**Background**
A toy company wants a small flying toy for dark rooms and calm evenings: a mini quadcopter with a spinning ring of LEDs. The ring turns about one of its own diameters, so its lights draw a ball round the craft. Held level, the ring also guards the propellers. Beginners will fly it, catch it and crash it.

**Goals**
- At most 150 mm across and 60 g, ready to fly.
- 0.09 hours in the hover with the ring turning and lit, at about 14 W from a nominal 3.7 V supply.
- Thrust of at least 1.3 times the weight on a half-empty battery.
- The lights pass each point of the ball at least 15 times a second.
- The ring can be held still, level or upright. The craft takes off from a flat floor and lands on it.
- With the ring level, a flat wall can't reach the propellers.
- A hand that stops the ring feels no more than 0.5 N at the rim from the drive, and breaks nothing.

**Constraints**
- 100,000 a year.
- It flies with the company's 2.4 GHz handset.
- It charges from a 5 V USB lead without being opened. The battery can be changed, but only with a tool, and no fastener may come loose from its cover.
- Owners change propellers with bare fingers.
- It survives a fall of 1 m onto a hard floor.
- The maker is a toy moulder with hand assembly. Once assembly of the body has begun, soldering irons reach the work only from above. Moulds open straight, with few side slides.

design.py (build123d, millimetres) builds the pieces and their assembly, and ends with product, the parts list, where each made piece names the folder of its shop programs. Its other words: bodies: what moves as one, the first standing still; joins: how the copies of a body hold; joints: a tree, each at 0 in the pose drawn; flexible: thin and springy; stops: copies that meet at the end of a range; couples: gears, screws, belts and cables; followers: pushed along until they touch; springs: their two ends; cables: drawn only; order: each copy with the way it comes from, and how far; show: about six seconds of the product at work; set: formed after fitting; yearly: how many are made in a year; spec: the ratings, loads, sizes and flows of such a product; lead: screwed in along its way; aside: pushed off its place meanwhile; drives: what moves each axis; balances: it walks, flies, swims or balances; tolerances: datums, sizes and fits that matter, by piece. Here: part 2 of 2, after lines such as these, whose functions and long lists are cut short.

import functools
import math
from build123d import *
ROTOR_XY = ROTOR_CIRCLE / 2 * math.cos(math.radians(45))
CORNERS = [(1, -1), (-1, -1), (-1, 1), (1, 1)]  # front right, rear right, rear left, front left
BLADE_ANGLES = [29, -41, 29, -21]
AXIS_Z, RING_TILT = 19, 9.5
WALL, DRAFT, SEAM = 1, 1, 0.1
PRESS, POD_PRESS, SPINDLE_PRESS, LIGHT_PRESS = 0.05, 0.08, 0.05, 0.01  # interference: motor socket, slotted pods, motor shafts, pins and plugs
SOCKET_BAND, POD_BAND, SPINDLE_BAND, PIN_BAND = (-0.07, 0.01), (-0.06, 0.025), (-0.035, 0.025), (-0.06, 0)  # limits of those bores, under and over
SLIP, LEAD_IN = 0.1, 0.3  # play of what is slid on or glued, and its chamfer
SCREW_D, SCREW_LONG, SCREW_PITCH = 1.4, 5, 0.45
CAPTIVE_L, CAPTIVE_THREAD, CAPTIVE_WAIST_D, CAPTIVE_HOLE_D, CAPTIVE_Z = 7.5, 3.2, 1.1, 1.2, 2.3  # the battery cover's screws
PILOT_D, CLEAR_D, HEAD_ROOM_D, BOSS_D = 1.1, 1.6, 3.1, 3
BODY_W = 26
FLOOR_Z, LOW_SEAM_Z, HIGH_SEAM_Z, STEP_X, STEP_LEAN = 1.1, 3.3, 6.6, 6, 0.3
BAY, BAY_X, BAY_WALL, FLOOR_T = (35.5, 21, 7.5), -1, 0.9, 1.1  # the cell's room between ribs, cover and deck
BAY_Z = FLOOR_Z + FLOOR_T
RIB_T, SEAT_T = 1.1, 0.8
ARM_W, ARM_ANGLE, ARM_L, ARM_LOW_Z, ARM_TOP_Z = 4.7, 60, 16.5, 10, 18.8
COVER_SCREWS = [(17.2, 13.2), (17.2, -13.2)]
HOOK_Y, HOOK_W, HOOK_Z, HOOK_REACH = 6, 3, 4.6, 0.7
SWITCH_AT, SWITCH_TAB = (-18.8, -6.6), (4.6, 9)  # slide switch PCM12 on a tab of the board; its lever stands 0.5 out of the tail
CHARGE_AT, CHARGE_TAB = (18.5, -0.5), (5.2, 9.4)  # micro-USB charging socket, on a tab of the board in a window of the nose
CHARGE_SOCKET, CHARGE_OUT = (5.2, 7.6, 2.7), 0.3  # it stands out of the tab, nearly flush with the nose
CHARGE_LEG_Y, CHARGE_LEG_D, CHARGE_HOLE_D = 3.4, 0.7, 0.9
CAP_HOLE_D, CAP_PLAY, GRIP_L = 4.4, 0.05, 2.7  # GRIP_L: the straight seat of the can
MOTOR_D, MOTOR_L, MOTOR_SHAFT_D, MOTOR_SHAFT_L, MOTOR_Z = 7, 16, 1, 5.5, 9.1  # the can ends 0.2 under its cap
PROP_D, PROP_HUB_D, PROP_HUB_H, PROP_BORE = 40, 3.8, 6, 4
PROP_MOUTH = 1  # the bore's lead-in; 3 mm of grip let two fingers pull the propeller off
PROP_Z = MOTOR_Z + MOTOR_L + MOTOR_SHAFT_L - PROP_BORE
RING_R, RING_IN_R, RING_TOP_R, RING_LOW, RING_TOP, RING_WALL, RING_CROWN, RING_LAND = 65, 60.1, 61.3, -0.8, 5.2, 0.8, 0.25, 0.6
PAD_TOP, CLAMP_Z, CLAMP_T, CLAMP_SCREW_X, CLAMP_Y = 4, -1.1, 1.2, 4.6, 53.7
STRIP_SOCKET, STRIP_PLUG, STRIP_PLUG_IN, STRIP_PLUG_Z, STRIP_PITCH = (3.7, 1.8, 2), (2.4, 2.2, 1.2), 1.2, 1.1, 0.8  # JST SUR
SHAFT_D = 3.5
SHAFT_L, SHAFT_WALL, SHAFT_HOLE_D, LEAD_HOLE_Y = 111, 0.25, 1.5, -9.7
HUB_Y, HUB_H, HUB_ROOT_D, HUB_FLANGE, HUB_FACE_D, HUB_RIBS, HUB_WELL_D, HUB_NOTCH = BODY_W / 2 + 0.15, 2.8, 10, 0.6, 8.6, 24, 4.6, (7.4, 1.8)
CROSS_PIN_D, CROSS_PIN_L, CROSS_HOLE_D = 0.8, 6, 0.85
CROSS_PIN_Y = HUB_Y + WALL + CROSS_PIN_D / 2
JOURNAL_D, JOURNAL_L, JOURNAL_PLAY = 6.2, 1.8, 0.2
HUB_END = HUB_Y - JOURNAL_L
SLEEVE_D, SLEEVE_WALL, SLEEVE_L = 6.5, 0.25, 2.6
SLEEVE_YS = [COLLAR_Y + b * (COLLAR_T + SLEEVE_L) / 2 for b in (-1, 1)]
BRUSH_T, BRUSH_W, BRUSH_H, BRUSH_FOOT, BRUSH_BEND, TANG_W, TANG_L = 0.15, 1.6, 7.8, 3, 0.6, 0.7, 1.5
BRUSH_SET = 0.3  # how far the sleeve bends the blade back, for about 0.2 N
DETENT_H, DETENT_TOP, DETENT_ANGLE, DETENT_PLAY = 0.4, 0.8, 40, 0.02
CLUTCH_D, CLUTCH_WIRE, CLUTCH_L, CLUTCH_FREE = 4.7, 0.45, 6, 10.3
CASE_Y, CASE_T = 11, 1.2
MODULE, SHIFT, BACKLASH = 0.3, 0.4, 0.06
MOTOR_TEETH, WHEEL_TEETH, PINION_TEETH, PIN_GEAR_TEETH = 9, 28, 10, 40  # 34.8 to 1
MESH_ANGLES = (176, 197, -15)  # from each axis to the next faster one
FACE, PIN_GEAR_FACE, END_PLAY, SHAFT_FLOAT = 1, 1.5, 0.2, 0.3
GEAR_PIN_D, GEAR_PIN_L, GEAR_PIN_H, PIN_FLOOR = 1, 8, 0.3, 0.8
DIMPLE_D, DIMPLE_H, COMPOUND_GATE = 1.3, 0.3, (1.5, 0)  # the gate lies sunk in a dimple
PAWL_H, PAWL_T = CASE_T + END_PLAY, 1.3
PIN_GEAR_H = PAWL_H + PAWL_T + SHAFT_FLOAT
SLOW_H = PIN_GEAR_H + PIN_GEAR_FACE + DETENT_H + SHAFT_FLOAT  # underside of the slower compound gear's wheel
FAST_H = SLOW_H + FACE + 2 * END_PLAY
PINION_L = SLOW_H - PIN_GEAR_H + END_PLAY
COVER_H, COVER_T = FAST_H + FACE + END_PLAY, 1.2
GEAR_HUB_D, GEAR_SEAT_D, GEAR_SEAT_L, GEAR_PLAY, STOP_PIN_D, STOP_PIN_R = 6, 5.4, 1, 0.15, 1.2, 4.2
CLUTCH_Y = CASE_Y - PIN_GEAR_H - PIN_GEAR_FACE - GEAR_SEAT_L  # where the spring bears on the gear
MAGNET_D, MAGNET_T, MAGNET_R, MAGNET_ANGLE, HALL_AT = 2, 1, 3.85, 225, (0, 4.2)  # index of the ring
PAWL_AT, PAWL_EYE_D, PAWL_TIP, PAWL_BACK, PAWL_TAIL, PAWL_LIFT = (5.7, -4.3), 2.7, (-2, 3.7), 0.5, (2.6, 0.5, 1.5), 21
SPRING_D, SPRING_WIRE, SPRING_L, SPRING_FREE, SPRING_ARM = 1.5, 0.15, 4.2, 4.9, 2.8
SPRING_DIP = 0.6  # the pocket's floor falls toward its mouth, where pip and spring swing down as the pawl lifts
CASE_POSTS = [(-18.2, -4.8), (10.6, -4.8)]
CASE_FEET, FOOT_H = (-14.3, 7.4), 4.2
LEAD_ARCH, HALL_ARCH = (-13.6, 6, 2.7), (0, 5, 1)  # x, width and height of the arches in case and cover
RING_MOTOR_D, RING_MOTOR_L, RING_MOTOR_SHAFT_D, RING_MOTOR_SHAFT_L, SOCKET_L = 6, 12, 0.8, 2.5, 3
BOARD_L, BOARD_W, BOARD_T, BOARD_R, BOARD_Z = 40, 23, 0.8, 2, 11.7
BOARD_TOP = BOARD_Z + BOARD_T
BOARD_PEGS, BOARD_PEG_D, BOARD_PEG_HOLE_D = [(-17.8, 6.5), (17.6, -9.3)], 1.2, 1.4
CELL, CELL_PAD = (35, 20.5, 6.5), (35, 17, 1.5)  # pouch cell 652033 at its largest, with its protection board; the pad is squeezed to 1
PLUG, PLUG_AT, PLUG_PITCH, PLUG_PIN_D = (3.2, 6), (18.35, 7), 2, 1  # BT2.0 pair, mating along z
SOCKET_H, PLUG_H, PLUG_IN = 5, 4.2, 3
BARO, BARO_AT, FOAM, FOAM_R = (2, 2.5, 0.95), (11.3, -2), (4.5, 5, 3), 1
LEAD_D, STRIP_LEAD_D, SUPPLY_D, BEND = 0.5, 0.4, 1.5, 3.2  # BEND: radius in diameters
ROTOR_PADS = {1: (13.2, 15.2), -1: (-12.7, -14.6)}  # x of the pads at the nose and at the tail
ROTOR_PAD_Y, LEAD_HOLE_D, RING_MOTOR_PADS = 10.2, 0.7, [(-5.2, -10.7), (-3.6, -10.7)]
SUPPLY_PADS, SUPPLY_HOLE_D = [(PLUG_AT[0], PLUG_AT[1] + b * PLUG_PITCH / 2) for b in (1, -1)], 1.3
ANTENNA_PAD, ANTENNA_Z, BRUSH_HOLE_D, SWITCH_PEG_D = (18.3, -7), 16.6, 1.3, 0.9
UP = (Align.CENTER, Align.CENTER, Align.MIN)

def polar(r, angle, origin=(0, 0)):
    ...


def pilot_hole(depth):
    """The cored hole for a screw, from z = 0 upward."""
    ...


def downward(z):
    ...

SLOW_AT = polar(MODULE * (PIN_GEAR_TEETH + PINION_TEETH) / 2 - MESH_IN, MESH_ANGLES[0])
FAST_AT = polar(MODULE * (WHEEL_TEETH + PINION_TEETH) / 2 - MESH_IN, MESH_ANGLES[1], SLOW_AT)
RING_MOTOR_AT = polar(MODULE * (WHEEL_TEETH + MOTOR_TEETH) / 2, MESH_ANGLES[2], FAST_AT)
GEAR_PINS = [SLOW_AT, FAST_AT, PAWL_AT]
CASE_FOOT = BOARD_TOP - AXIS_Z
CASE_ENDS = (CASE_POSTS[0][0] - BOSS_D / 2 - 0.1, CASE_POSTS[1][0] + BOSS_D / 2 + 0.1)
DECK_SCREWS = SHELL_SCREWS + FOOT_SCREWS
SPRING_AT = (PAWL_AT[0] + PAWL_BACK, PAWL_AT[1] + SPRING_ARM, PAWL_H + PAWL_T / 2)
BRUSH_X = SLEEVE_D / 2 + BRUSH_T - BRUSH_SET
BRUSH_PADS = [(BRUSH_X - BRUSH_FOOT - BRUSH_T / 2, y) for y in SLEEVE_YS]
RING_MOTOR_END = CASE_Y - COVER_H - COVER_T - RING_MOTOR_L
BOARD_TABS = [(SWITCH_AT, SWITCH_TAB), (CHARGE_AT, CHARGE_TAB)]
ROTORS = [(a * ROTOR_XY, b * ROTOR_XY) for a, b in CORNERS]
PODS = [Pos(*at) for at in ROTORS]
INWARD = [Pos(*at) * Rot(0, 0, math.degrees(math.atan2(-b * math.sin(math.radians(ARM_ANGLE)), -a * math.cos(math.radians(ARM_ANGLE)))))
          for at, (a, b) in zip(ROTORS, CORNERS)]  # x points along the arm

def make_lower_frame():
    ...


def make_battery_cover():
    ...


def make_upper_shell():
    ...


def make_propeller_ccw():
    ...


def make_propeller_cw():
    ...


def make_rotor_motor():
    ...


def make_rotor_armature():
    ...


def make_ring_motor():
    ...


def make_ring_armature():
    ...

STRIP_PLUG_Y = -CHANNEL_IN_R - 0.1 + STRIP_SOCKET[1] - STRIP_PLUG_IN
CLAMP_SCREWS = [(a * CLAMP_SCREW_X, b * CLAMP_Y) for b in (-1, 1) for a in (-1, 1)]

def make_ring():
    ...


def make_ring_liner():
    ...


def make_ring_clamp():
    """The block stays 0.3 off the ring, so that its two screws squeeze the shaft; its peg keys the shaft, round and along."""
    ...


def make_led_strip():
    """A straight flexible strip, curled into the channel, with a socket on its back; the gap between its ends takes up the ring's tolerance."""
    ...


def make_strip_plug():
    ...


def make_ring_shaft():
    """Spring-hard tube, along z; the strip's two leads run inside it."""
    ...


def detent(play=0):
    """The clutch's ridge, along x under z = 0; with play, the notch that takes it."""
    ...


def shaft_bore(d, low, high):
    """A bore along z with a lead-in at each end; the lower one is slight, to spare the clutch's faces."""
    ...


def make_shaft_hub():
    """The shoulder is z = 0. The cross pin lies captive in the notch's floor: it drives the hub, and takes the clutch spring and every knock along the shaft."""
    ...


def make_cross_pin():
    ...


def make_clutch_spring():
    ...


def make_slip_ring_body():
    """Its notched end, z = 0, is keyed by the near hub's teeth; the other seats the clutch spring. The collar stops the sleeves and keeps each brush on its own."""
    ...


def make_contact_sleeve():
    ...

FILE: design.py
def make_brush():
    """A blade that stands on the board, with a tang through it; its foot lies under the sleeve, and its inner face presses on it.
    Drawn as the sleeve bends it back; free, the blade stands upright."""
    t, r = BRUSH_T, BRUSH_BEND
    back = (BRUSH_SET + 0.01) * BRUSH_H / (AXIS_Z - BOARD_TOP)
    with BuildPart() as brush:
        with BuildSketch(Plane.XZ) as side:
            Polygon((-back, BRUSH_H), (0, 0), (BRUSH_FOOT, 0), (BRUSH_FOOT, -TANG_L), (BRUSH_FOOT + t, -TANG_L), (BRUSH_FOOT + t, t), (t, t), (t - back, BRUSH_H), align=None)
            for corner, radius in (((0, 0), r + t), ((t, t), r), ((BRUSH_FOOT, 0), r), ((BRUSH_FOOT + t, t), r + t)):
                fillet(side.vertices().sort_by_distance(corner)[0], radius)
        extrude(amount=BRUSH_W / 2, both=True)
        with Locations(*[(BRUSH_FOOT - r - 0.3, b * (TANG_W + BRUSH_W) / 2, 0) for b in (-1, 1)]):
            Box(2, BRUSH_W, 3 * TANG_L, align=(Align.MIN, Align.CENTER, Align.CENTER), mode=Mode.SUBTRACT)
    return brush.part


# ---------------------------------------------------------------- ring drive
def tip_radius(teeth, shift):
    return MODULE * (teeth / 2 + 1 + shift - 0.1 * (shift > 0))


def gear_outline(teeth, shift, z):
    """Involute teeth of 20 degrees with round roots, one tooth on +x."""
    pressure, pitch = math.radians(20), MODULE * teeth / 2
    base, root, tip = pitch * math.cos(pressure), pitch - MODULE * (1.05 - shift), tip_radius(teeth, shift)
    involute = lambda a: math.tan(a) - a
    at_base = (MODULE * (math.pi / 2 + 2 * shift * math.tan(pressure)) - BACKLASH / 2) / (2 * pitch) + involute(pressure)
    half = lambda r: math.degrees(at_base - involute(math.acos(min(base / r, 1))))
    radii, step = [root + (tip - root) * k / 5 for k in range(6)], 360 / teeth
    with BuildSketch(Plane.XY.offset(z)) as outline:
        with BuildLine():
            for a in (step * k for k in range(teeth)):
                Spline([polar(r, a - half(r)) for r in radii])
                ThreePointArc(polar(tip, a - half(tip)), polar(tip, a), polar(tip, a + half(tip)))
                Spline([polar(r, a + half(r)) for r in reversed(radii)])
                ThreePointArc(polar(root, a + half(root)), polar(root - MODULE / 5, a + step / 2), polar(root, a + step - half(root)))
        make_face()
    return outline.sketch


def make_motor_pinion():
    with BuildPart() as pinion:
        extrude(gear_outline(MOTOR_TEETH, SHIFT, 0), FACE + END_PLAY)
        Hole((RING_MOTOR_SHAFT_D - SPINDLE_PRESS) / 2)
    return pinion.part


def make_compound_gear():
    """The wheel stands on z = 0, the pinion hangs under it."""
    with BuildPart() as gear:
        extrude(gear_outline(WHEEL_TEETH, -SHIFT, 0), FACE)
        extrude(gear_outline(PINION_TEETH, SHIFT, 0), -PINION_L)
        Hole(GEAR_PIN_D / 2 + 0.05)
        with Locations((*COMPOUND_GATE, FACE)):
            Cylinder(DIMPLE_D / 2, 2 * DIMPLE_H, mode=Mode.SUBTRACT)
    return gear.part


def make_pin_gear():
    """The wheel stands on z = 0; its two pins, each webbed to the hub, park the ring level and upright. It is loose on the shaft, and drives by the notch in its hub."""
    low, high = CASE_Y - PIN_GEAR_H - HUB_END, PIN_GEAR_FACE + GEAR_SEAT_L
    with BuildPart() as gear:
        with Locations((0, 0, low)):
            Cylinder(GEAR_HUB_D / 2, -low, align=UP)
        chamfer(gear.edges().sort_by(Axis.Z)[0], 0.15)
        extrude(gear_outline(PIN_GEAR_TEETH, -SHIFT, 0), PIN_GEAR_FACE)
        Cylinder(GEAR_SEAT_D / 2, high, align=UP)
        with BuildSketch():
            with PolarLocations(STOP_PIN_R / 2, 2, angular_range=180):
                SlotCenterToCenter(STOP_PIN_R, STOP_PIN_D)
        extrude(amount=-PAWL_T - END_PLAY)
        add(shaft_bore(SHAFT_D + GEAR_PLAY, low, high), mode=Mode.SUBTRACT)
        add(Pos(0, 0, low) * Rot(180, 0, 0) * detent(DETENT_PLAY), mode=Mode.SUBTRACT)
        with Locations((*polar(MAGNET_R, MAGNET_ANGLE), PIN_GEAR_FACE)):
            Cylinder((MAGNET_D + SLIP) / 2, 2 * MAGNET_T, mode=Mode.SUBTRACT)
    return gear.part


def make_index_magnet():
    with BuildPart() as magnet:
        Cylinder(MAGNET_D / 2, MAGNET_T, align=UP)
    return magnet.part


def make_pawl():
    with BuildPart() as pawl:
        with BuildSketch() as outline:
            Polygon((-PAWL_EYE_D / 2 + 0.05, 0.2), (0, 0), (PAWL_BACK, 0), (PAWL_BACK, PAWL_TIP[1]), PAWL_TIP, align=None)
            fillet(outline.vertices().group_by(Axis.Y)[-1], 0.15)
            Circle(PAWL_EYE_D / 2)
            with Locations((0, PAWL_TAIL[1])):
                Rectangle(PAWL_TAIL[0], PAWL_TAIL[2], align=(Align.MIN, Align.MAX))
            Circle(GEAR_PIN_D / 2 + 0.05, mode=Mode.SUBTRACT)
        extrude(amount=PAWL_T)
        with Locations((PAWL_BACK, SPRING_ARM, PAWL_T / 2)):  # the spring's pip
            Cylinder(SPRING_D / 2 - SPRING_WIRE - 0.1, 1.4, rotation=(0, 90, 0))
    return pawl.part


def coil(d, wire, length):
    with BuildPart() as spring:
        Cylinder(d / 2, length, align=UP)
        Hole(d / 2 - wire)
    return spring.part


def make_pawl_spring():
    return coil(SPRING_D, SPRING_WIRE, SPRING_L)


def case_outline(arch):
    """The plate of case or cover; its arch bridges what is soldered to the board there."""
    x0, x1 = CASE_ENDS
    with BuildSketch() as outline:
        Polygon((x0, CASE_FOOT), (x1, CASE_FOOT), (x1, -1), (x1 - 1.2, 0.4), (6, 0.6), (2, 4.2), (-2, 4.2), (-9, 2.2), (-14.5, 0.6), (x0, -3.4), align=None)
        fillet(outline.vertices(), 0.8)
        Circle((GEAR_HUB_D + JOURNAL_PLAY) / 2, mode=Mode.SUBTRACT)
        with Locations((arch[0], CASE_FOOT)):
            RectangleRounded(arch[1], 2 * arch[2], 0.6, mode=Mode.SUBTRACT)
    return outline.sketch


def make_gear_case():
    x, y, _ = SPRING_AT
    stop, room = PAWL_AT[1] + PAWL_TAIL[1], SPRING_D + 0.3
    with BuildPart() as case:
        extrude(case_outline(LEAD_ARCH), CASE_T)
        # posts for the cover
        with BuildSketch(Plane.XY.offset(CASE_T)):
            with Locations(*CASE_POSTS):
                Circle(BOSS_D / 2 + 0.05)
        extrude(amount=COVER_H - CASE_T, taper=DRAFT)
        # the spring's pocket, whose lower wall is the pawl's stop
        with BuildSketch(Plane.XY.offset(CASE_T)):
            Polygon((x + 1.4, stop), (x + SPRING_L + WALL, stop), (x + SPRING_L + WALL, y + room / 2 + 0.2), (x + SPRING_L + 0.2, y + room / 2 + WALL), (x + 2, y + room / 2 + WALL), (x + 2, y + room / 2),
                    (x + SPRING_L, y + room / 2), (x + SPRING_L, y - room / 2), (x + 1.4, y - room / 2 - SPRING_DIP), align=None)
        extrude(amount=PIN_GEAR_H - CASE_T)
        # bosses of the three pins, which stand on a floor here and in the cover
        for at, top in zip(GEAR_PINS, (SLOW_H - PINION_L, FAST_H - PINION_L, PAWL_H)):
            with Locations(at):
                Cylinder(GEAR_PIN_D / 2 + WALL, top - END_PLAY / 2, align=UP)
                Cylinder(GEAR_PIN_D, 2 * (PIN_FLOOR - GEAR_PIN_H))
            with Locations((*at, GEAR_PIN_H)):
                Cylinder((GEAR_PIN_D - LIGHT_PRESS) / 2, COVER_H, align=UP, mode=Mode.SUBTRACT)
        with Locations(*[downward(COVER_H).location * Pos(u, -v) for u, v in CASE_POSTS]):
            add(pilot_hole(COVER_H - CASE_T), mode=Mode.SUBTRACT)
    return case.part


def make_gear_cover():
    """The plate stands on z = 0, with the motor's socket and the feet above it."""
    x, y, _ = SPRING_AT
    with BuildPart() as cover:
        extrude(case_outline(HALL_ARCH), COVER_T)
        with BuildSketch(Plane.XY.offset(COVER_T)):
            with Locations(RING_MOTOR_AT):
                Circle(RING_MOTOR_D / 2 + WALL)
            with Locations((0, CASE_FOOT)):
                Rectangle(BOARD_L, WALL, align=(Align.CENTER, Align.MAX), mode=Mode.SUBTRACT)
            with Locations(*[(u, CASE_FOOT) for u in CASE_FEET]):
                Rectangle(BOSS_D, FOOT_H, align=(Align.CENTER, Align.MIN))
        extrude(amount=SOCKET_L, taper=0.6 * DRAFT)
        with Locations((*RING_MOTOR_AT, COVER_T)):
            Cylinder((RING_MOTOR_D - PRESS) / 2, SOCKET_L, align=UP, mode=Mode.SUBTRACT)
            with Locations((0, 0, SOCKET_L - 0.4)):
                Cone((RING_MOTOR_D - PRESS) / 2, RING_MOTOR_D / 2 + 0.2, 0.4, align=UP, mode=Mode.SUBTRACT)
        # a spacer over the slower gear, and a finger over pawl and spring
        with BuildSketch():
            with Locations(SLOW_AT):
                Circle(GEAR_PIN_D / 2 + WALL + 0.1)
            with Locations(FAST_AT):
                Circle(tip_radius(WHEEL_TEETH, -SHIFT) + 0.25, mode=Mode.SUBTRACT)
            with Locations(RING_MOTOR_AT):
                Circle(tip_radius(MOTOR_TEETH, SHIFT) + 0.25, mode=Mode.SUBTRACT)
        extrude(amount=SLOW_H + FACE + END_PLAY / 2 - COVER_H)
        with BuildSketch(downward(0)):
            Polygon((x + 0.5, 4.9), (x + 0.5, -y - 0.6), (x + SPRING_L - 0.4, -y - 0.6), (x + SPRING_L - 0.4, -y + 0.6), (x + 1.7, -y + 0.6), (x + 1.7, 4.9), align=None)
        extrude(amount=COVER_H - PIN_GEAR_H, taper=DRAFT)
        with Locations(*[downward(GEAR_PIN_H + GEAR_PIN_L - COVER_H + 0.1).location * Pos(u, -v) for u, v in GEAR_PINS]):
            Cylinder(GEAR_PIN_D / 2 + 0.03, 3, align=UP, mode=Mode.SUBTRACT)
        with Locations(*CASE_POSTS):
            Hole(CLEAR_D / 2)
        with Locations(RING_MOTOR_AT):  # wide enough for the pinion's gate to run free
            Hole(RING_MOTOR_SHAFT_D / 2 + 0.9)
        with Locations(*[(u, CASE_FOOT + FOOT_H / 2, COVER_T + BOSS_D / 2) for u in CASE_FEET]):
            Cylinder(PILOT_D / 2, FOOT_H, rotation=(90, 0, 0), mode=Mode.SUBTRACT)
    return cover.part


def dowel(d, length):
    with BuildPart() as pin:
        Cylinder(d / 2, length, align=UP)
        chamfer(pin.edges().filter_by(GeomType.CIRCLE), d / 10)
    return pin.part


def make_gear_pin():
    return dowel(GEAR_PIN_D, GEAR_PIN_L)


# ---------------------------------------------------------------- electrics and screws
ROTOR_LEAD_PADS = [[(x, b * ROTOR_PAD_Y) for x in ROTOR_PADS[a]] for a, b in CORNERS]
SWITCH_PEGS = [(SWITCH_AT[0] - 0.33, SWITCH_AT[1] + y) for y in (-1.5, 1.5)]
CHARGE_LEGS = [(CHARGE_AT[0] + CHARGE_OUT, CHARGE_AT[1] + y) for y in (-CHARGE_LEG_Y, CHARGE_LEG_Y)]


def make_flight_board():
    with BuildPart() as board:
        with BuildSketch() as outline:
            RectangleRounded(BOARD_L, BOARD_W, BOARD_R)
            for at, size in BOARD_TABS:
                with Locations(at):
                    Rectangle(*size)
                fillet([v for v in outline.vertices() if v.X * at[0] > 0 and abs(abs(v.Y - at[1]) - size[1] / 2) < 0.01], 0.5)
            for d, holes in ((CLEAR_D, DECK_SCREWS), (BOARD_PEG_HOLE_D, BOARD_PEGS), (SUPPLY_HOLE_D, SUPPLY_PADS), (BRUSH_HOLE_D, BRUSH_PADS),
                             (SWITCH_PEG_D, SWITCH_PEGS), (CHARGE_HOLE_D, CHARGE_LEGS), (LEAD_HOLE_D, [*RING_MOTOR_PADS, ANTENNA_PAD, *sum(ROTOR_LEAD_PADS, [])])):
                with Locations(*holes):
                    Circle(d / 2, mode=Mode.SUBTRACT)
        extrude(amount=BOARD_T)
    return board.part


def make_barometer():
    with BuildPart() as chip:
        Box(*BARO, align=UP)
    return chip.part


def foam_pad(length, width, thickness):
    with BuildPart() as foam:
        with BuildSketch():
            RectangleRounded(length, width, FOAM_R)
        extrude(amount=thickness)
    return foam.part


def make_barometer_foam():
    """Its adhesive face is on top, on the shell's post; the bare open-cell face lies on the sensor, so that its port breathes."""
    return foam_pad(*FOAM)


def make_cell_pad():
    """Holds the pouch, keeps it off the board's screws, and gives way as it swells."""
    return foam_pad(*CELL_PAD)


def make_cell():
    with BuildPart() as cell:
        Box(*CELL, align=UP)
        fillet(cell.edges().filter_by(Axis.X), 1.5)
    return cell.part


def make_supply_socket():
    """It hangs under z = 0, the board's underside, by its two pins."""
    down = (Align.CENTER, Align.CENTER, Align.MAX)
    with BuildPart() as socket:
        Box(*PLUG, SOCKET_H, align=down)
        with Locations((0, 0, PLUG_IN + 0.1 - SOCKET_H)):
            Box(PLUG[0] - 1.2, PLUG[1] - 1.2, SOCKET_H, align=down, mode=Mode.SUBTRACT)
            with Locations((PLUG[0] / 2 - 0.5, 0)):  # keyway
                Box(0.5, 1, SOCKET_H, align=down, mode=Mode.SUBTRACT)
        with Locations((0, -PLUG_PITCH / 2), (0, PLUG_PITCH / 2)):
            Cylinder(PLUG_PIN_D / 2, BOARD_T + 0.8, align=UP)
    return socket.part


def make_charging_socket():
    """It stands on z = 0, the board's top, with two legs through the board, and opens toward +x."""
    length, width, height = CHARGE_SOCKET
    with BuildPart() as socket:
        Box(length, width, height, align=UP)
        with Locations((length / 2 + 0.6, 0, height / 2)):
            Box(length, width - 0.7, height - 0.7, align=(Align.MAX, Align.CENTER, Align.CENTER), mode=Mode.SUBTRACT)
        with Locations((0.3 - length / 2, 0, height / 2 + 0.2)):  # tongue
            Box(length - 1.3, 3.7, 0.6, align=(Align.MIN, Align.CENTER, Align.CENTER))
        with Locations((0, -CHARGE_LEG_Y), (0, CHARGE_LEG_Y)):
            Cylinder(CHARGE_LEG_D / 2, BOARD_T + 0.2, align=(Align.CENTER, Align.CENTER, Align.MAX))
    return socket.part


def make_cell_plug():
    """An angled plug: the grip hangs under z = 0, and the leads leave its side."""
    with BuildPart() as plug:
        Box(*PLUG, PLUG_H, align=(Align.CENTER, Align.CENTER, Align.MAX))
        Box(PLUG[0] - 1.2 + 2 * LIGHT_PRESS, PLUG[1] - 1.2, PLUG_IN, align=UP)
        with Locations((PLUG[0] / 2 - 0.5, 0)):  # key
            Box(0.4, 0.9, PLUG_IN, align=UP)
    return plug.part


def screw(*shank):
    """A pan head with a cross recess, on a shank of that outline from its tip up."""
    with BuildPart() as part:
        with BuildSketch(Plane.XZ):
            Polygon(*shank, (1.35, 0), (1.35, 0.65), (0.95, 1.15), (0, 1.15), align=None)
        revolve(axis=Axis.Z)
        with Locations((0, 0, 1.15)):
            Box(1.5, 0.35, 1.2, mode=Mode.SUBTRACT)
            Box(0.35, 1.5, 1.2, mode=Mode.SUBTRACT)
    return part.part


def make_long_screw():
    return screw((0, -SCREW_LONG), (0.15, -SCREW_LONG), (SCREW_D / 2, 1.1 - SCREW_LONG), (SCREW_D / 2, 0))


def make_cover_screw():
    """Captive: its thread is screwed through the cover's web once, and can't fall back through it."""
    neck = CAPTIVE_THREAD - CAPTIVE_L
    return screw((0, -CAPTIVE_L), (0.4, -CAPTIVE_L), (SCREW_D / 2, 0.5 - CAPTIVE_L), (SCREW_D / 2, neck), (CAPTIVE_WAIST_D / 2, neck), (CAPTIVE_WAIST_D / 2, 0))


def meshed(turn, teeth, toward, mate_teeth):
    """The turn of a gear that lies in the direction toward, and meshes with one at that turn."""
    return toward + 180 + 180 / mate_teeth + (toward - turn) * teeth / mate_teeth


SLOW_TURN = meshed(RING_TILT, PIN_GEAR_TEETH, MESH_ANGLES[0], PINION_TEETH)
FAST_TURN = meshed(SLOW_TURN, WHEEL_TEETH, MESH_ANGLES[1], PINION_TEETH)
MOTOR_TURN = meshed(FAST_TURN, WHEEL_TEETH, MESH_ANGLES[2], MOTOR_TEETH)
RING = Pos(0, 0, AXIS_Z) * Rot(0, -RING_TILT, 0)
SHAFT = RING * Rot(90, 0, 0)  # z along the shaft, toward -y
DRIVE = Pos(0, CASE_Y, AXIS_Z) * Rot(90, 0, 0)
PIN_GEAR = DRIVE * Pos(0, 0, PIN_GEAR_H) * Rot(0, 0, RING_TILT)
HEAD_DOWN = Rot(180, 0, 0)

if __name__ == "__main__":
    ccw, cw, motor, armature = make_propeller_ccw(), make_propeller_cw(), make_rotor_motor(), make_rotor_armature()
    liner, clamp, hub, sleeve, brush = make_ring_liner(), make_ring_clamp(), make_shaft_hub(), make_contact_sleeve(), make_brush()
    compound, pin, cross_pin, long_screw, cover_screw = make_compound_gear(), make_gear_pin(), make_cross_pin(), make_long_screw(), make_cover_screw()
    assembly = Compound(children=[
        Location() * make_lower_frame(),  # Lower frame-1
        Location() * make_upper_shell(),  # Upper shell-1
        Location() * make_battery_cover(),  # Battery cover-1
        *[pod * Pos(0, 0, MOTOR_Z + MOTOR_L) * motor for pod in PODS],  # Rotor motor
        *[pod * Pos(0, 0, MOTOR_Z + MOTOR_L) * armature for pod in PODS],  # Rotor armature
        *[PODS[k] * Pos(0, 0, PROP_Z) * Rot(0, 0, BLADE_ANGLES[k]) * ccw for k in (0, 2)],  # Propeller CCW
        *[PODS[k] * Pos(0, 0, PROP_Z) * Rot(0, 0, BLADE_ANGLES[k]) * cw for k in (1, 3)],  # Propeller CW
        RING * make_ring(),  # Ring-1
        RING * make_led_strip(),  # LED strip-1
        RING * Pos(0, STRIP_PLUG_Y, STRIP_PLUG_Z) * make_strip_plug(),  # Strip plug-1
        *[RING * Rot(0, 0, turn) * liner for turn in (0, 180)],  # Ring liner
        *[RING * Rot(0, 0, turn) * clamp for turn in (180, 0)],  # Ring clamp
        *[RING * Pos(x, y, CLAMP_Z - CLAMP_T) * HEAD_DOWN * long_screw for x, y in CLAMP_SCREWS],  # Long screw
        SHAFT * make_ring_shaft(),  # Ring shaft-1
        *[SHAFT * Rot(0, turn, 0) * Pos(0, 0, HUB_Y) * hub for turn in (0, 180)],  # Shaft hub
        *[RING * Pos(-CROSS_PIN_L / 2, y) * Rot(0, 90, 0) * cross_pin for y in (-CROSS_PIN_Y, CROSS_PIN_Y)],  # Cross pin
        SHAFT * Pos(0, 0, -CLUTCH_Y) * make_clutch_spring(),  # Clutch spring-1
        SHAFT * Pos(0, 0, HUB_END) * Rot(0, 180, 0) * make_slip_ring_body(),  # Slip ring body-1
        *[SHAFT * Pos(0, 0, -y) * sleeve for y in SLEEVE_YS],  # Contact sleeve
        *[Pos(BRUSH_X, y, BOARD_TOP) * Rot(0, 0, 180) * brush for y in SLEEVE_YS],  # Brush
        DRIVE * make_gear_case(),  # Gear case-1
        DRIVE * Pos(0, 0, COVER_H) * make_gear_cover(),  # Gear cover-1
        *[DRIVE * Pos(*at, GEAR_PIN_H) * pin for at in GEAR_PINS],  # Gear pin
        PIN_GEAR * make_pin_gear(),  # Pin gear-1
        PIN_GEAR * Pos(*polar(MAGNET_R, MAGNET_ANGLE), PIN_GEAR_FACE - MAGNET_T) * make_index_magnet(),  # Index magnet-1
        DRIVE * Pos(*SLOW_AT, SLOW_H) * Rot(0, 0, SLOW_TURN) * compound,  # Compound gear-1
        DRIVE * Pos(*FAST_AT, FAST_H) * Rot(0, 0, FAST_TURN) * compound,  # Compound gear-2
        DRIVE * Pos(*RING_MOTOR_AT, FAST_H - END_PLAY / 2) * Rot(0, 0, MOTOR_TURN) * make_motor_pinion(),  # Motor pinion-1
        DRIVE * Pos(*RING_MOTOR_AT, COVER_H + COVER_T) * HEAD_DOWN * make_ring_motor(),  # Ring motor-1
        DRIVE * Pos(*RING_MOTOR_AT, COVER_H + COVER_T) * HEAD_DOWN * make_ring_armature(),  # Ring armature-1
        DRIVE * Pos(*PAWL_AT, PAWL_H) * make_pawl(),  # Pawl-1
        DRIVE * Pos(*SPRING_AT) * Rot(0, 90, 0) * make_pawl_spring(),  # Pawl spring-1
        *[DRIVE * Pos(u, v, COVER_H + COVER_T) * long_screw for u, v in CASE_POSTS],  # Long screw
        Pos(0, 0, BOARD_Z) * make_flight_board(),  # Flight board-1
        Pos(*BARO_AT, BOARD_TOP) * make_barometer(),  # Barometer-1
        Pos(*BARO_AT, BOARD_TOP) * make_barometer_foam(),  # Barometer foam-1
        *[Pos(x, y, BOARD_Z - SEAT_T) * HEAD_DOWN * long_screw for x, y in DECK_SCREWS],  # Long screw
        Pos(BAY_X, 0, BAY_Z) * make_cell(),  # Cell-1
        Pos(BAY_X, 0, BAY_Z + CELL[2]) * make_cell_pad(),  # Cell pad-1
        Pos(*PLUG_AT, BOARD_Z) * make_supply_socket(),  # Supply socket-1
        Pos(CHARGE_AT[0] + CHARGE_OUT, CHARGE_AT[1], BOARD_TOP) * make_charging_socket(),  # Charging socket-1
        Pos(*PLUG_AT, BOARD_Z - SOCKET_H) * make_cell_plug(),  # Cell plug-1
        *[Pos(x, y, CAPTIVE_Z) * HEAD_DOWN * cover_screw for x, y in COVER_SCREWS],  # Cover screw
    ])


def spot(place, *at):
    return list((place * Pos(*at)).position)


def way(place, *along):
    return list((place * Pos(*along)).position - place.position)


def cable(d, colour, points, on="frame", place=Location()):
    return {"d": d, "finish": f"{colour} plastic", "through": [[on, spot(place, *at), way(place, *along)] for at, along in points]}


def rotor_lead(k, side, colour):
    """From the can's end cap up the chute, along the open arm, and over the board into its pad; at the rear left through the gear case's arch."""
    (a, b), place, r = CORNERS[k], INWARD[k], BEND * LEAD_D
    y, up, z = 0.3 * a * b * (1 - 2 * side), MOTOR_D / 2 + 0.8, BOARD_TOP + r + LEAD_D * (1 - side)
    points = [(spot(place, *at), way(place, *along)) for at, along in (
        ((up - 2 * r, y, MOTOR_Z), BELOW), ((up - r, y, MOTOR_Z - r), (1, 0, 0)), ((up, y, MOTOR_Z), ABOVE),
        ((up, y, z - r), ABOVE), ((up + r, y, z), (1, 0, 0)), ((ARM_L - 4, y, z), (1, 0, 0)))]
    mouth, pad = Vector(a * (ROTOR_XY - 8.4), b * (BODY_W / 2 - 1.5), z), Vector(*ROTOR_LEAD_PADS[k][side], z)
    heading = (pad - mouth).normalized()
    return cable(LEAD_D, colour, [*points, (mouth, heading), (pad - heading * (z - BOARD_TOP), heading), ((pad.X, pad.Y, BOARD_TOP), BELOW)])


def cell_lead(z, colour):
    """22 AWG in silicone, from the protection board across the nose to the plug, clear of the pouch."""
    x, y = PLUG_AT
    return cable(SUPPLY_D, colour, [((BAY_X + CELL[0] / 2, -8.5, z), (0.8, 0.6, 0)), ((x, -4.8, z), FAR), ((x, y - PLUG[1] / 2, z), FAR)])


def ring_motor_lead(pad, rise, colour):
    x, z, r = RING_MOTOR_AT[0] - 2.3, AXIS_Z + RING_MOTOR_AT[1] + rise, BEND * LEAD_D
    return cable(LEAD_D, colour, [((x, RING_MOTOR_END, z), NEAR), ((x + r, RING_MOTOR_END - r, z), (1, 0, 0)), ((*pad, BOARD_TOP), BELOW)])


def strip_lead(a, y, colour):
    """Soldered into its sleeve before that goes on; along the groove, into the shaft, under the cross pin, and out of the near end to the plug. Its slack is pushed back into the shaft."""
    x, groove, inside = a * (STRIP_LEAD_D / 2 + 0.02), STRIP_LEAD_D / 2 + SLEEVE_WALL - SLEEVE_D / 2, -CROSS_PIN_D
    return cable(STRIP_LEAD_D, colour, [((x, y, groove), NEAR), ((x, LEAD_HOLE_Y + 2, groove), NEAR), ((x, LEAD_HOLE_Y, SHAFT_WALL / 2 - SHAFT_D / 2), (0, -0.7, 0.7)),
                                        ((x, LEAD_HOLE_Y - 2, inside), NEAR), ((x, -CROSS_PIN_Y - 2, inside), NEAR), ((x, 4 - CLAMP_Y, -inside), NEAR),
                                        ((a * STRIP_PITCH / 2, STRIP_PLUG_Y + STRIP_PLUG[1], STRIP_PLUG_Z), NEAR)], "ring", RING)


def antenna():
    """A quarter wave: up from its pad, across the nose over the charging socket, and back along the far wall."""
    (x, y), r, wall = ANTENNA_PAD, ANTENNA_Z - BOARD_TOP, BODY_W / 2 - 1.5
    return cable(LEAD_D, "grey", [((x, y, BOARD_TOP), ABOVE), ((x, y, ANTENNA_Z - r / 2), ABOVE), ((x, y + r / 2, ANTENNA_Z), FAR), ((x, wall - r, ANTENNA_Z), FAR),
                                  ((x - r, wall, ANTENNA_Z), (-1, 0, 0)), ((8, wall, ANTENNA_Z), (-1, 0, 0))])


def copies(name, *numbers):
    return [f"{name}-{n}" for n in numbers]


def put(names, side, travel):
    return {"put": names, "from": side, "travel": travel}


def press_bores(band, *points):
    return {"features": [{"at": list(at), "size": list(band)} for at in points]}


def moulded(folder, material, finish):
    return {"folder": folder, "material": material, "finish": finish}


WHITE, NATURAL, BLACK = "#e3e2f0 plastic", "#f1efe6 plastic", "#1d1d20 plastic"
ABOVE, BELOW, NEAR, FAR = [0, 0, 1], [0, 0, -1], [0, -1, 0], [0, 1, 0]
ROTOR_UNIT = "coreless DC motor 7 x 16, 3.7 V 1.6 A, 45000 rpm under load, two of each hand"
RING_UNIT = "coreless DC motor 6 x 12, 3.7 V 0.14 A, 21000 rpm"
RATIO = PIN_GEAR_TEETH / PINION_TEETH * WHEEL_TEETH / PINION_TEETH * WHEEL_TEETH / MOTOR_TEETH
ROTOR_NAMES = ["rotor front right", "rotor rear right", "rotor rear left", "rotor front left"]
PROPELLERS = ["Propeller CCW-1", "Propeller CW-1", "Propeller CCW-2", "Propeller CW-2"]

product = {
    "name": "Mini quadcopter with a spinning LED ring",
    "yearly": 100000,
    "pieces": {
        "Lower frame": moulded("lower_frame", "ABS", WHITE),
        "Upper shell": moulded("upper_shell", "ABS", WHITE),
        "Battery cover": moulded("battery_cover", "ABS", WHITE),
        "Propeller CCW": moulded("propeller_ccw", "PA6", BLACK),
        "Propeller CW": moulded("propeller_cw", "PA6", BLACK),
        "Ring": {**moulded("ring", "PP", WHITE), "set": True},
        "Ring liner": moulded("ring_liner", "PP", WHITE),
        "Ring clamp": moulded("ring_clamp", "ABS", WHITE),
        "Shaft hub": moulded("shaft_hub", "acetal (POM)", WHITE),
        "Gear case": moulded("gear_case", "acetal (POM)", NATURAL),
        "Gear cover": moulded("gear_cover", "acetal (POM)", NATURAL),
        "Motor pinion": moulded("motor_pinion", "PA6", NATURAL),
        "Compound gear": moulded("compound_gear", "acetal (POM)", NATURAL),
        "Pin gear": moulded("pin_gear", "PA6", NATURAL),
        "Pawl": moulded("pawl", "acetal (POM)", NATURAL),
        "Slip ring body": moulded("slip_ring_body", "PA6", NATURAL),
        "Ring shaft": {"folder": "ring_shaft", "material": "stainless spring steel 301", "finish": "stainless steel"},
        "Contact sleeve": {"folder": "contact_sleeve", "material": "brass C260", "finish": "brass"},
        "Brush": {"folder": "brush", "material": "phosphor bronze", "finish": "phosphor bronze", "flexible": True},
        "Pawl spring": {"folder": "pawl_spring", "material": "stainless steel 304", "finish": "stainless steel"},
        "Clutch spring": {"folder": "clutch_spring", "material": "stainless steel 304", "finish": "stainless steel"},
        "Flight board": {"folder": "flight_board", "material": "FR4", "finish": "green"},
        "Barometer foam": {"folder": "barometer_foam", "material": "foam", "finish": "dark grey foam"},
        "Cell pad": {"folder": "cell_pad", "material": "foam", "finish": "dark grey foam"},
        "Rotor motor": {"bought": ROTOR_UNIT, "material": "steel", "finish": "nickel", "grams": 2.4},
        "Rotor armature": {"bought": ROTOR_UNIT, "material": "copper", "finish": "steel", "grams": 0.5},
        "Ring motor": {"bought": RING_UNIT, "material": "steel", "finish": "nickel", "grams": 1.3},
        "Ring armature": {"bought": RING_UNIT, "material": "copper", "finish": "steel", "grams": 0.3},
        "Index magnet": {"bought": f"MAGNET {MAGNET_D}x{MAGNET_T}"},
        "LED strip": {"bought": "flexible LED strip 3.5 mm, 30 self-cycling RGB LEDs, 3.7 V 1 W, with a JST SUR socket", "material": "polyimide", "finish": "white plastic", "grams": 0.9},
        "Strip plug": {"bought": "two-pole plug JST SUR, 0.8 mm pitch, 0.5 A", "material": "PBT-GF30", "finish": NATURAL, "grams": 0.01},
        "Barometer": {"bought": "pressure sensor BMP280", "material": "steel", "finish": "nickel", "grams": 0.01},
        "Cell": {"bought": "LiPo pouch cell 652033, 3.7 V 350 mAh, 30C and 60C for 10 s, with protection circuit and thermistor", "material": "aluminium laminate", "finish": "aluminium", "grams": 9.5},
        "Cell plug": {"bought": "two-pole angled plug BT2.0, 9 A and 15 A for 10 s", "material": "PA6", "finish": NATURAL, "grams": 0.2},
        "Charging socket": {"bought": "micro-USB B board socket with legs, 10000 matings", "material": "steel", "finish": "nickel", "grams": 0.3},
        "Supply socket": {"bought": "two-pole board socket BT2.0, 9 A and 15 A for 10 s", "material": "PA6", "finish": NATURAL, "grams": 0.2},
        "Gear pin": {"bought": f"ISO2338 {GEAR_PIN_D}x{GEAR_PIN_L}"},
        "Cross pin": {"bought": f"ISO2338 {CROSS_PIN_D}x{CROSS_PIN_L}"},
        "Long screw": {"bought": f"TAPPING {SCREW_D}x{SCREW_LONG}"},
        "Cover screw": {"bought": f"captive thread-forming screw {SCREW_D} x {CAPTIVE_L}, waisted", "material": "steel", "finish": "zinc steel", "grams": 0.1,
                        "threads": [{"male": True, "d": SCREW_D, "pitch": -SCREW_PITCH, "from": [0, 0, CAPTIVE_THREAD - CAPTIVE_L], "to": [0, 0, -CAPTIVE_L]}]},
    },
    "bodies": {
        "frame": ["Lower frame-1"],
        **{name: [f"Rotor armature-{k + 1}", PROPELLERS[k]] for k, name in enumerate(ROTOR_NAMES)},
        "ring": ["Ring-1", "LED strip-1", "Strip plug-1", "Ring shaft-1", "Slip ring body-1", "Clutch spring-1", "Pin gear-1", "Index magnet-1", *copies("Ring liner", 1, 2), *copies("Ring clamp", 1, 2),
                 *copies("Shaft hub", 1, 2), *copies("Cross pin", 1, 2), *copies("Contact sleeve", 1, 2), *copies("Long screw", 1, 2, 3, 4)],
        "slow gear": ["Compound gear-1"],
        "fast gear": ["Compound gear-2"],
        "ring motor": ["Ring armature-1", "Motor pinion-1"],
        "pawl": ["Pawl-1"],
    },
    "joins": [
        ["Upper shell-1", "Lower frame-1", "snap"],
        *[[motor, "Lower frame-1", "press"] for motor in copies("Rotor motor", 1, 2, 3, 4)],
        *[[prop, f"Rotor armature-{k + 1}", "press"] for k, prop in enumerate(PROPELLERS)],
        *[["Ring-1", piece, "stake"] for piece in copies("Ring liner", 1, 2)],
        ["Index magnet-1", "Pin gear-1", "glue"],
        *[[piece, "Slip ring body-1", "glue"] for piece in copies("Contact sleeve", 1, 2)],
        *[[piece, "Gear case-1", "press"] for piece in copies("Gear pin", 1, 2, 3)],
        *[[piece, "Flight board-1", "solder"] for piece in ["Supply socket-1", "Charging socket-1", "Barometer-1", *copies("Brush", 1, 2)]],
        ["Ring motor-1", "Gear cover-1", "press"],
        ["Motor pinion-1", "Ring armature-1", "press"],
        ["Barometer foam-1", "Upper shell-1", "glue"],
        ["Cell pad-1", "Cell-1", "glue"],
        ["Cell plug-1", "Supply socket-1", "press"],  # held by its sprung contacts, and pulled only to change the cell
        ["Strip plug-1", "LED strip-1", "press"],
    ],

    # every pressed bore stays under the size of what it grips; its core pin is ground to suit the first shots
    "tolerances": {
        **{name: press_bores(SPINDLE_BAND, (0, 0, (PROP_MOUTH + PROP_BORE) / 2)) for name in ("Propeller CCW", "Propeller CW")},
        "Motor pinion": press_bores(SPINDLE_BAND, (0, 0, FACE / 2)),
        "Lower frame": press_bores(POD_BAND, *[(*at, MOTOR_Z + GRIP_L / 2) for at in ROTORS]),
        "Gear cover": press_bores(SOCKET_BAND, (*RING_MOTOR_AT, COVER_T + SOCKET_L / 2)),
        "Gear case": press_bores(PIN_BAND, *[(*at, PIN_FLOOR) for at in GEAR_PINS]),
    },
    "joints": [
        *[{"name": name, "type": "hinge", "on": "frame", "moves": name, "at": [*ROTORS[k], MOTOR_Z + MOTOR_L], "axis": [0, 0, (-1) ** k]} for k, name in enumerate(ROTOR_NAMES)],
        # endless forward; backward a pin meets the pawl with the ring level or upright, which the firmware does at 60 rpm, and a hand slips the clutch
        {"name": "ring", "type": "hinge", "on": "frame", "moves": "ring", "at": [0, 0, AXIS_Z], "axis": NEAR},
        {"name": "slow gear", "type": "hinge", "on": "frame", "moves": "slow gear", "at": spot(DRIVE, *SLOW_AT, SLOW_H), "axis": NEAR},
        {"name": "fast gear", "type": "hinge", "on": "frame", "moves": "fast gear", "at": spot(DRIVE, *FAST_AT, FAST_H), "axis": NEAR},
        {"name": "ring motor", "type": "hinge", "on": "frame", "moves": "ring motor", "at": spot(DRIVE, *RING_MOTOR_AT, COVER_H + COVER_T), "axis": NEAR},
        {"name": "pawl", "type": "hinge", "on": "frame", "moves": "pawl", "at": spot(DRIVE, *PAWL_AT, PAWL_H + PAWL_T / 2), "axis": FAR, "range": [0, PAWL_LIFT]},
    ],
    "stops": [{"joint": "pawl", "at": 0, "between": ["Pawl-1", "Gear case-1"]}],
    "couples": [
        {"follows": "slow gear", "drive": "ring", "ratio": -PIN_GEAR_TEETH / PINION_TEETH, "between": ["Compound gear-1", "Pin gear-1"]},
        {"follows": "fast gear", "drive": "slow gear", "ratio": -WHEEL_TEETH / PINION_TEETH, "between": ["Compound gear-2", "Compound gear-1"]},
        {"follows": "ring motor", "drive": "fast gear", "ratio": -WHEEL_TEETH / MOTOR_TEETH, "between": ["Motor pinion-1", "Compound gear-2"]},
    ],
    "followers": [{"joint": "pawl", "between": ["Pawl-1", "Pin gear-1"], "toward": -1}],
    "springs": [
        {"copy": "Pawl spring-1", "from": ["pawl", spot(DRIVE, *SPRING_AT)], "to": ["frame", spot(DRIVE, SPRING_AT[0] + SPRING_L, *SPRING_AT[1:])]},
        {"copy": "Clutch spring-1", "from": ["ring", [0, CLUTCH_Y, AXIS_Z]], "to": ["ring", [0, CLUTCH_Y - CLUTCH_L, AXIS_Z]]},
    ],
    "drives": [
        # each propeller lifts about 0.23 N at 0.8 mN m; on a half-empty cell under load, and less the arms' shadow, the four lift 1.5 times the weight
        *[{"joint": name, "by": [f"Rotor motor-{k + 1}", f"Rotor armature-{k + 1}"], "rated": 0.0008, "peak": 0.0015, "speed": 45000 * 6} for k, name in enumerate(ROTOR_NAMES)],
        # the motor gives 0.17 mN m, 0.6 at stall; three stages pass 73 % of it
        {"joint": "ring", "by": ["Ring motor-1", "Ring armature-1"], "rated": round(0.00017 * RATIO * 0.73, 4), "peak": round(0.0006 * RATIO * 0.73, 4), "speed": round(21000 * 6 / RATIO)},
    ],
    "balances": True,
    # Rails
    #   VBAT  3.7 V from the cell through two 22 AWG leads, plug and socket J1: 3.7 A in the hover, 7 A at full throttle, 12.7 A with every drive at its peak
    #         (the cell gives 10.5 A, and 21 A for 10 s; the plug bears 9 A, and 15 A for 10 s)
    #         a shunt R1 measures it, and the processor cuts the rotors after 2 s above 9 A
    #   CHG   5 V, 0.3 A from a USB lead in socket J9, in the nose: feeds the charger U8, which brings the cell to 4.2 V with the bay shut
    #   VSW   VBAT after the slide switch SW1, 0.05 A: feeds the regulator, so that all drivers are off when it is open
    #   +3V0  from regulator U5, 0.04 A: processor U1, radio U2, gyro and accelerometer U3, barometer U4, bridge U6, Hall switch U7
    # Loads and inputs
    #   rotors: 1.6 A each from VBAT, 3 A at the peak, switched by Q1 to Q4 (5 A) with diodes D1 to D4; two leads each through chute and arm to J2 to J5
    #         (pad 1 is the drain, pad 2 is VBAT: the anticlockwise motors have black on 1 and white on 2, the clockwise ones blue on 1 and red on 2)
    #   ring motor: 0.14 A, 0.4 A stalled, driven, braked and reversed by U6 (1.8 A), in reverse on a quarter of the voltage; two leads to J6
    #   LED strip: 0.27 A from VBAT, switched by Q5; brushes on J7, sleeves, and two leads through the shaft to the strip's plug
    #   ring angle: the pin gear's magnet passes U7 once a turn, and the processor times its reversal from that pulse
    #   antenna: 31 mm of wire on J8. There is no brake and no stop button: the firmware cuts the drives.
    "cables": [
        *[rotor_lead(k, side, colour) for k in range(4) for side, colour in enumerate((("black", "white"), ("blue", "red"))[k % 2])],
        cell_lead(HIGH_SEAM_Z - 1.2, "red"),
        cell_lead(HIGH_SEAM_Z - 2.9, "black"),
        ring_motor_lead(RING_MOTOR_PADS[0], -0.4, "red"),
        ring_motor_lead(RING_MOTOR_PADS[1], 0.4, "blue"),
        strip_lead(-1, SLEEVE_YS[0], "red"),
        strip_lead(1, SLEEVE_YS[1], "black"),
        antenna(),
    ],
    "order": [
        {"group": "sprung pawl", "steps": [{"put": ["Pawl-1"]}, put(["Pawl spring-1"], [1, 0, 0], 4)]},
        {"group": "index gear", "steps": [{"put": ["Pin gear-1"]}, put(["Index magnet-1"], NEAR, 4)]},
        {"group": "motor plate", "steps": [{"put": ["Gear cover-1"]}, put(["Ring motor-1", "Ring armature-1"], NEAR, 10), put(["Motor pinion-1"], FAR, 6)]},
        {"group": "gearbox", "steps": [
            {"put": ["Gear case-1"]},
            put(copies("Gear pin", 1, 2, 3), NEAR, 9),
            put(["@sprung pawl"], NEAR, 9),
            put(["@index gear"], NEAR, 10),
            put(["Compound gear-1"], NEAR, 9),
            put(["Compound gear-2"], NEAR, 9),
            put(["@motor plate"], NEAR, 10),
            put(copies("Long screw", 5, 6), NEAR, 20)]},
        {"group": "slip rings", "steps": [{"put": ["Slip ring body-1"]}, put(["Contact sleeve-2"], FAR, 6), put(["Contact sleeve-1"], NEAR, 8)]},
        # all slides on freely and stops on its neighbour; the near hub is pushed in against the spring while the last pin goes through
        {"group": "ring drive", "steps": [
            {"put": ["Ring shaft-1"]},
            put(["Cross pin-2"], way(RING, 1, 0, 0), 8),
            put(["Shaft hub-2"], NEAR, 75),
            put(["@gearbox"], NEAR, 72),
            put(["Clutch spring-1"], NEAR, 65),
            put(["@slip rings"], NEAR, 60),
            put(["Shaft hub-1"], NEAR, 50),
            {**put(["Cross pin-1"], way(RING, 1, 0, 0), 10), "aside": {name: [0, HUB_H - WALL + 0.1, 0] for name in ["Shaft hub-1", "Slip ring body-1", *copies("Contact sleeve", 1, 2)]}}]},
        {"group": "board", "steps": [{"put": ["Flight board-1"]}, put(["Barometer-1"], ABOVE, 5), put(copies("Brush", 1, 2), ABOVE, 5), put(["Supply socket-1"], BELOW, 5), put(["Charging socket-1"], ABOVE, 5)]},
        {"group": "lid", "steps": [{"put": ["Upper shell-1"]}, put(["Barometer foam-1"], BELOW, 8)]},
        {"group": "padded cell", "steps": [{"put": ["Cell-1"]}, put(["Cell pad-1"], ABOVE, 5)]},
        {"group": "light ring", "steps": [{"put": ["Ring-1"]}, put(["LED strip-1"], way(RING, *BELOW), 8), put(copies("Ring liner", 1, 2), way(RING, *BELOW), 6)]},
        {"put": ["Lower frame-1"]},
        put(["Rotor motor-1", "Rotor armature-1"], ABOVE, 15),
        put(["Rotor motor-2", "Rotor armature-2"], ABOVE, 15),
        put(["Rotor motor-3", "Rotor armature-3"], ABOVE, 15),
        put(["Rotor motor-4", "Rotor armature-4"], ABOVE, 15),
        # the board lies on its pegs with all pads open to the iron; the rotors' leads are soldered from above, the ring motor's once the drive is in
        put(["@board"], ABOVE, 20),
        put(["@ring drive"], ABOVE, 15),
        put(copies("Long screw", 10, 11), BELOW, 18),
        put(["@lid"], ABOVE, 22),
        put(copies("Long screw", 7, 8, 9), BELOW, 18),
        put(["@light ring"], way(RING, *ABOVE), 25),
        {"put": ["Strip plug-1"], "path": [[0, STRIP_PLUG_IN + 0.1, 0], way(RING, 0, 0, -6)]},
        put(copies("Ring clamp", 1, 2), way(RING, *BELOW), 8),
        put(copies("Long screw", 1, 2, 3, 4), way(RING, *BELOW), 10),
        put(PROPELLERS, ABOVE, 8),
        put(["@padded cell"], BELOW, 12),
        put(["Cell plug-1"], BELOW, 12),
        {"put": ["Battery cover-1"], "path": [[HOOK_REACH, 0, 0], [0, 0, -10]]},
        *[{**put([f"Cover screw-{k}"], BELOW, 12), "lead": SCREW_PITCH, "at": [*at, CAPTIVE_Z]} for k, at in enumerate(COVER_SCREWS, 1)],
    ],
    "show": [
        {"move": {name: 1440 for name in ROTOR_NAMES}, "seconds": 1.5},
        {"light": True, "seconds": 0.3},
        {"move": {"ring": 720, **{name: 5760 for name in ROTOR_NAMES}}, "seconds": 3.5, "steady": True},
        {"move": {"ring": 720 - RING_TILT + 1, **{name: 6480 for name in ROTOR_NAMES}}, "seconds": 0.7},
    ],
    "spec": {"grams": 50, "size": [2 * RING_R, 2 * RING_R, None], "volts": 3.7, "watts": 14, "run_hours": 0.09},
}
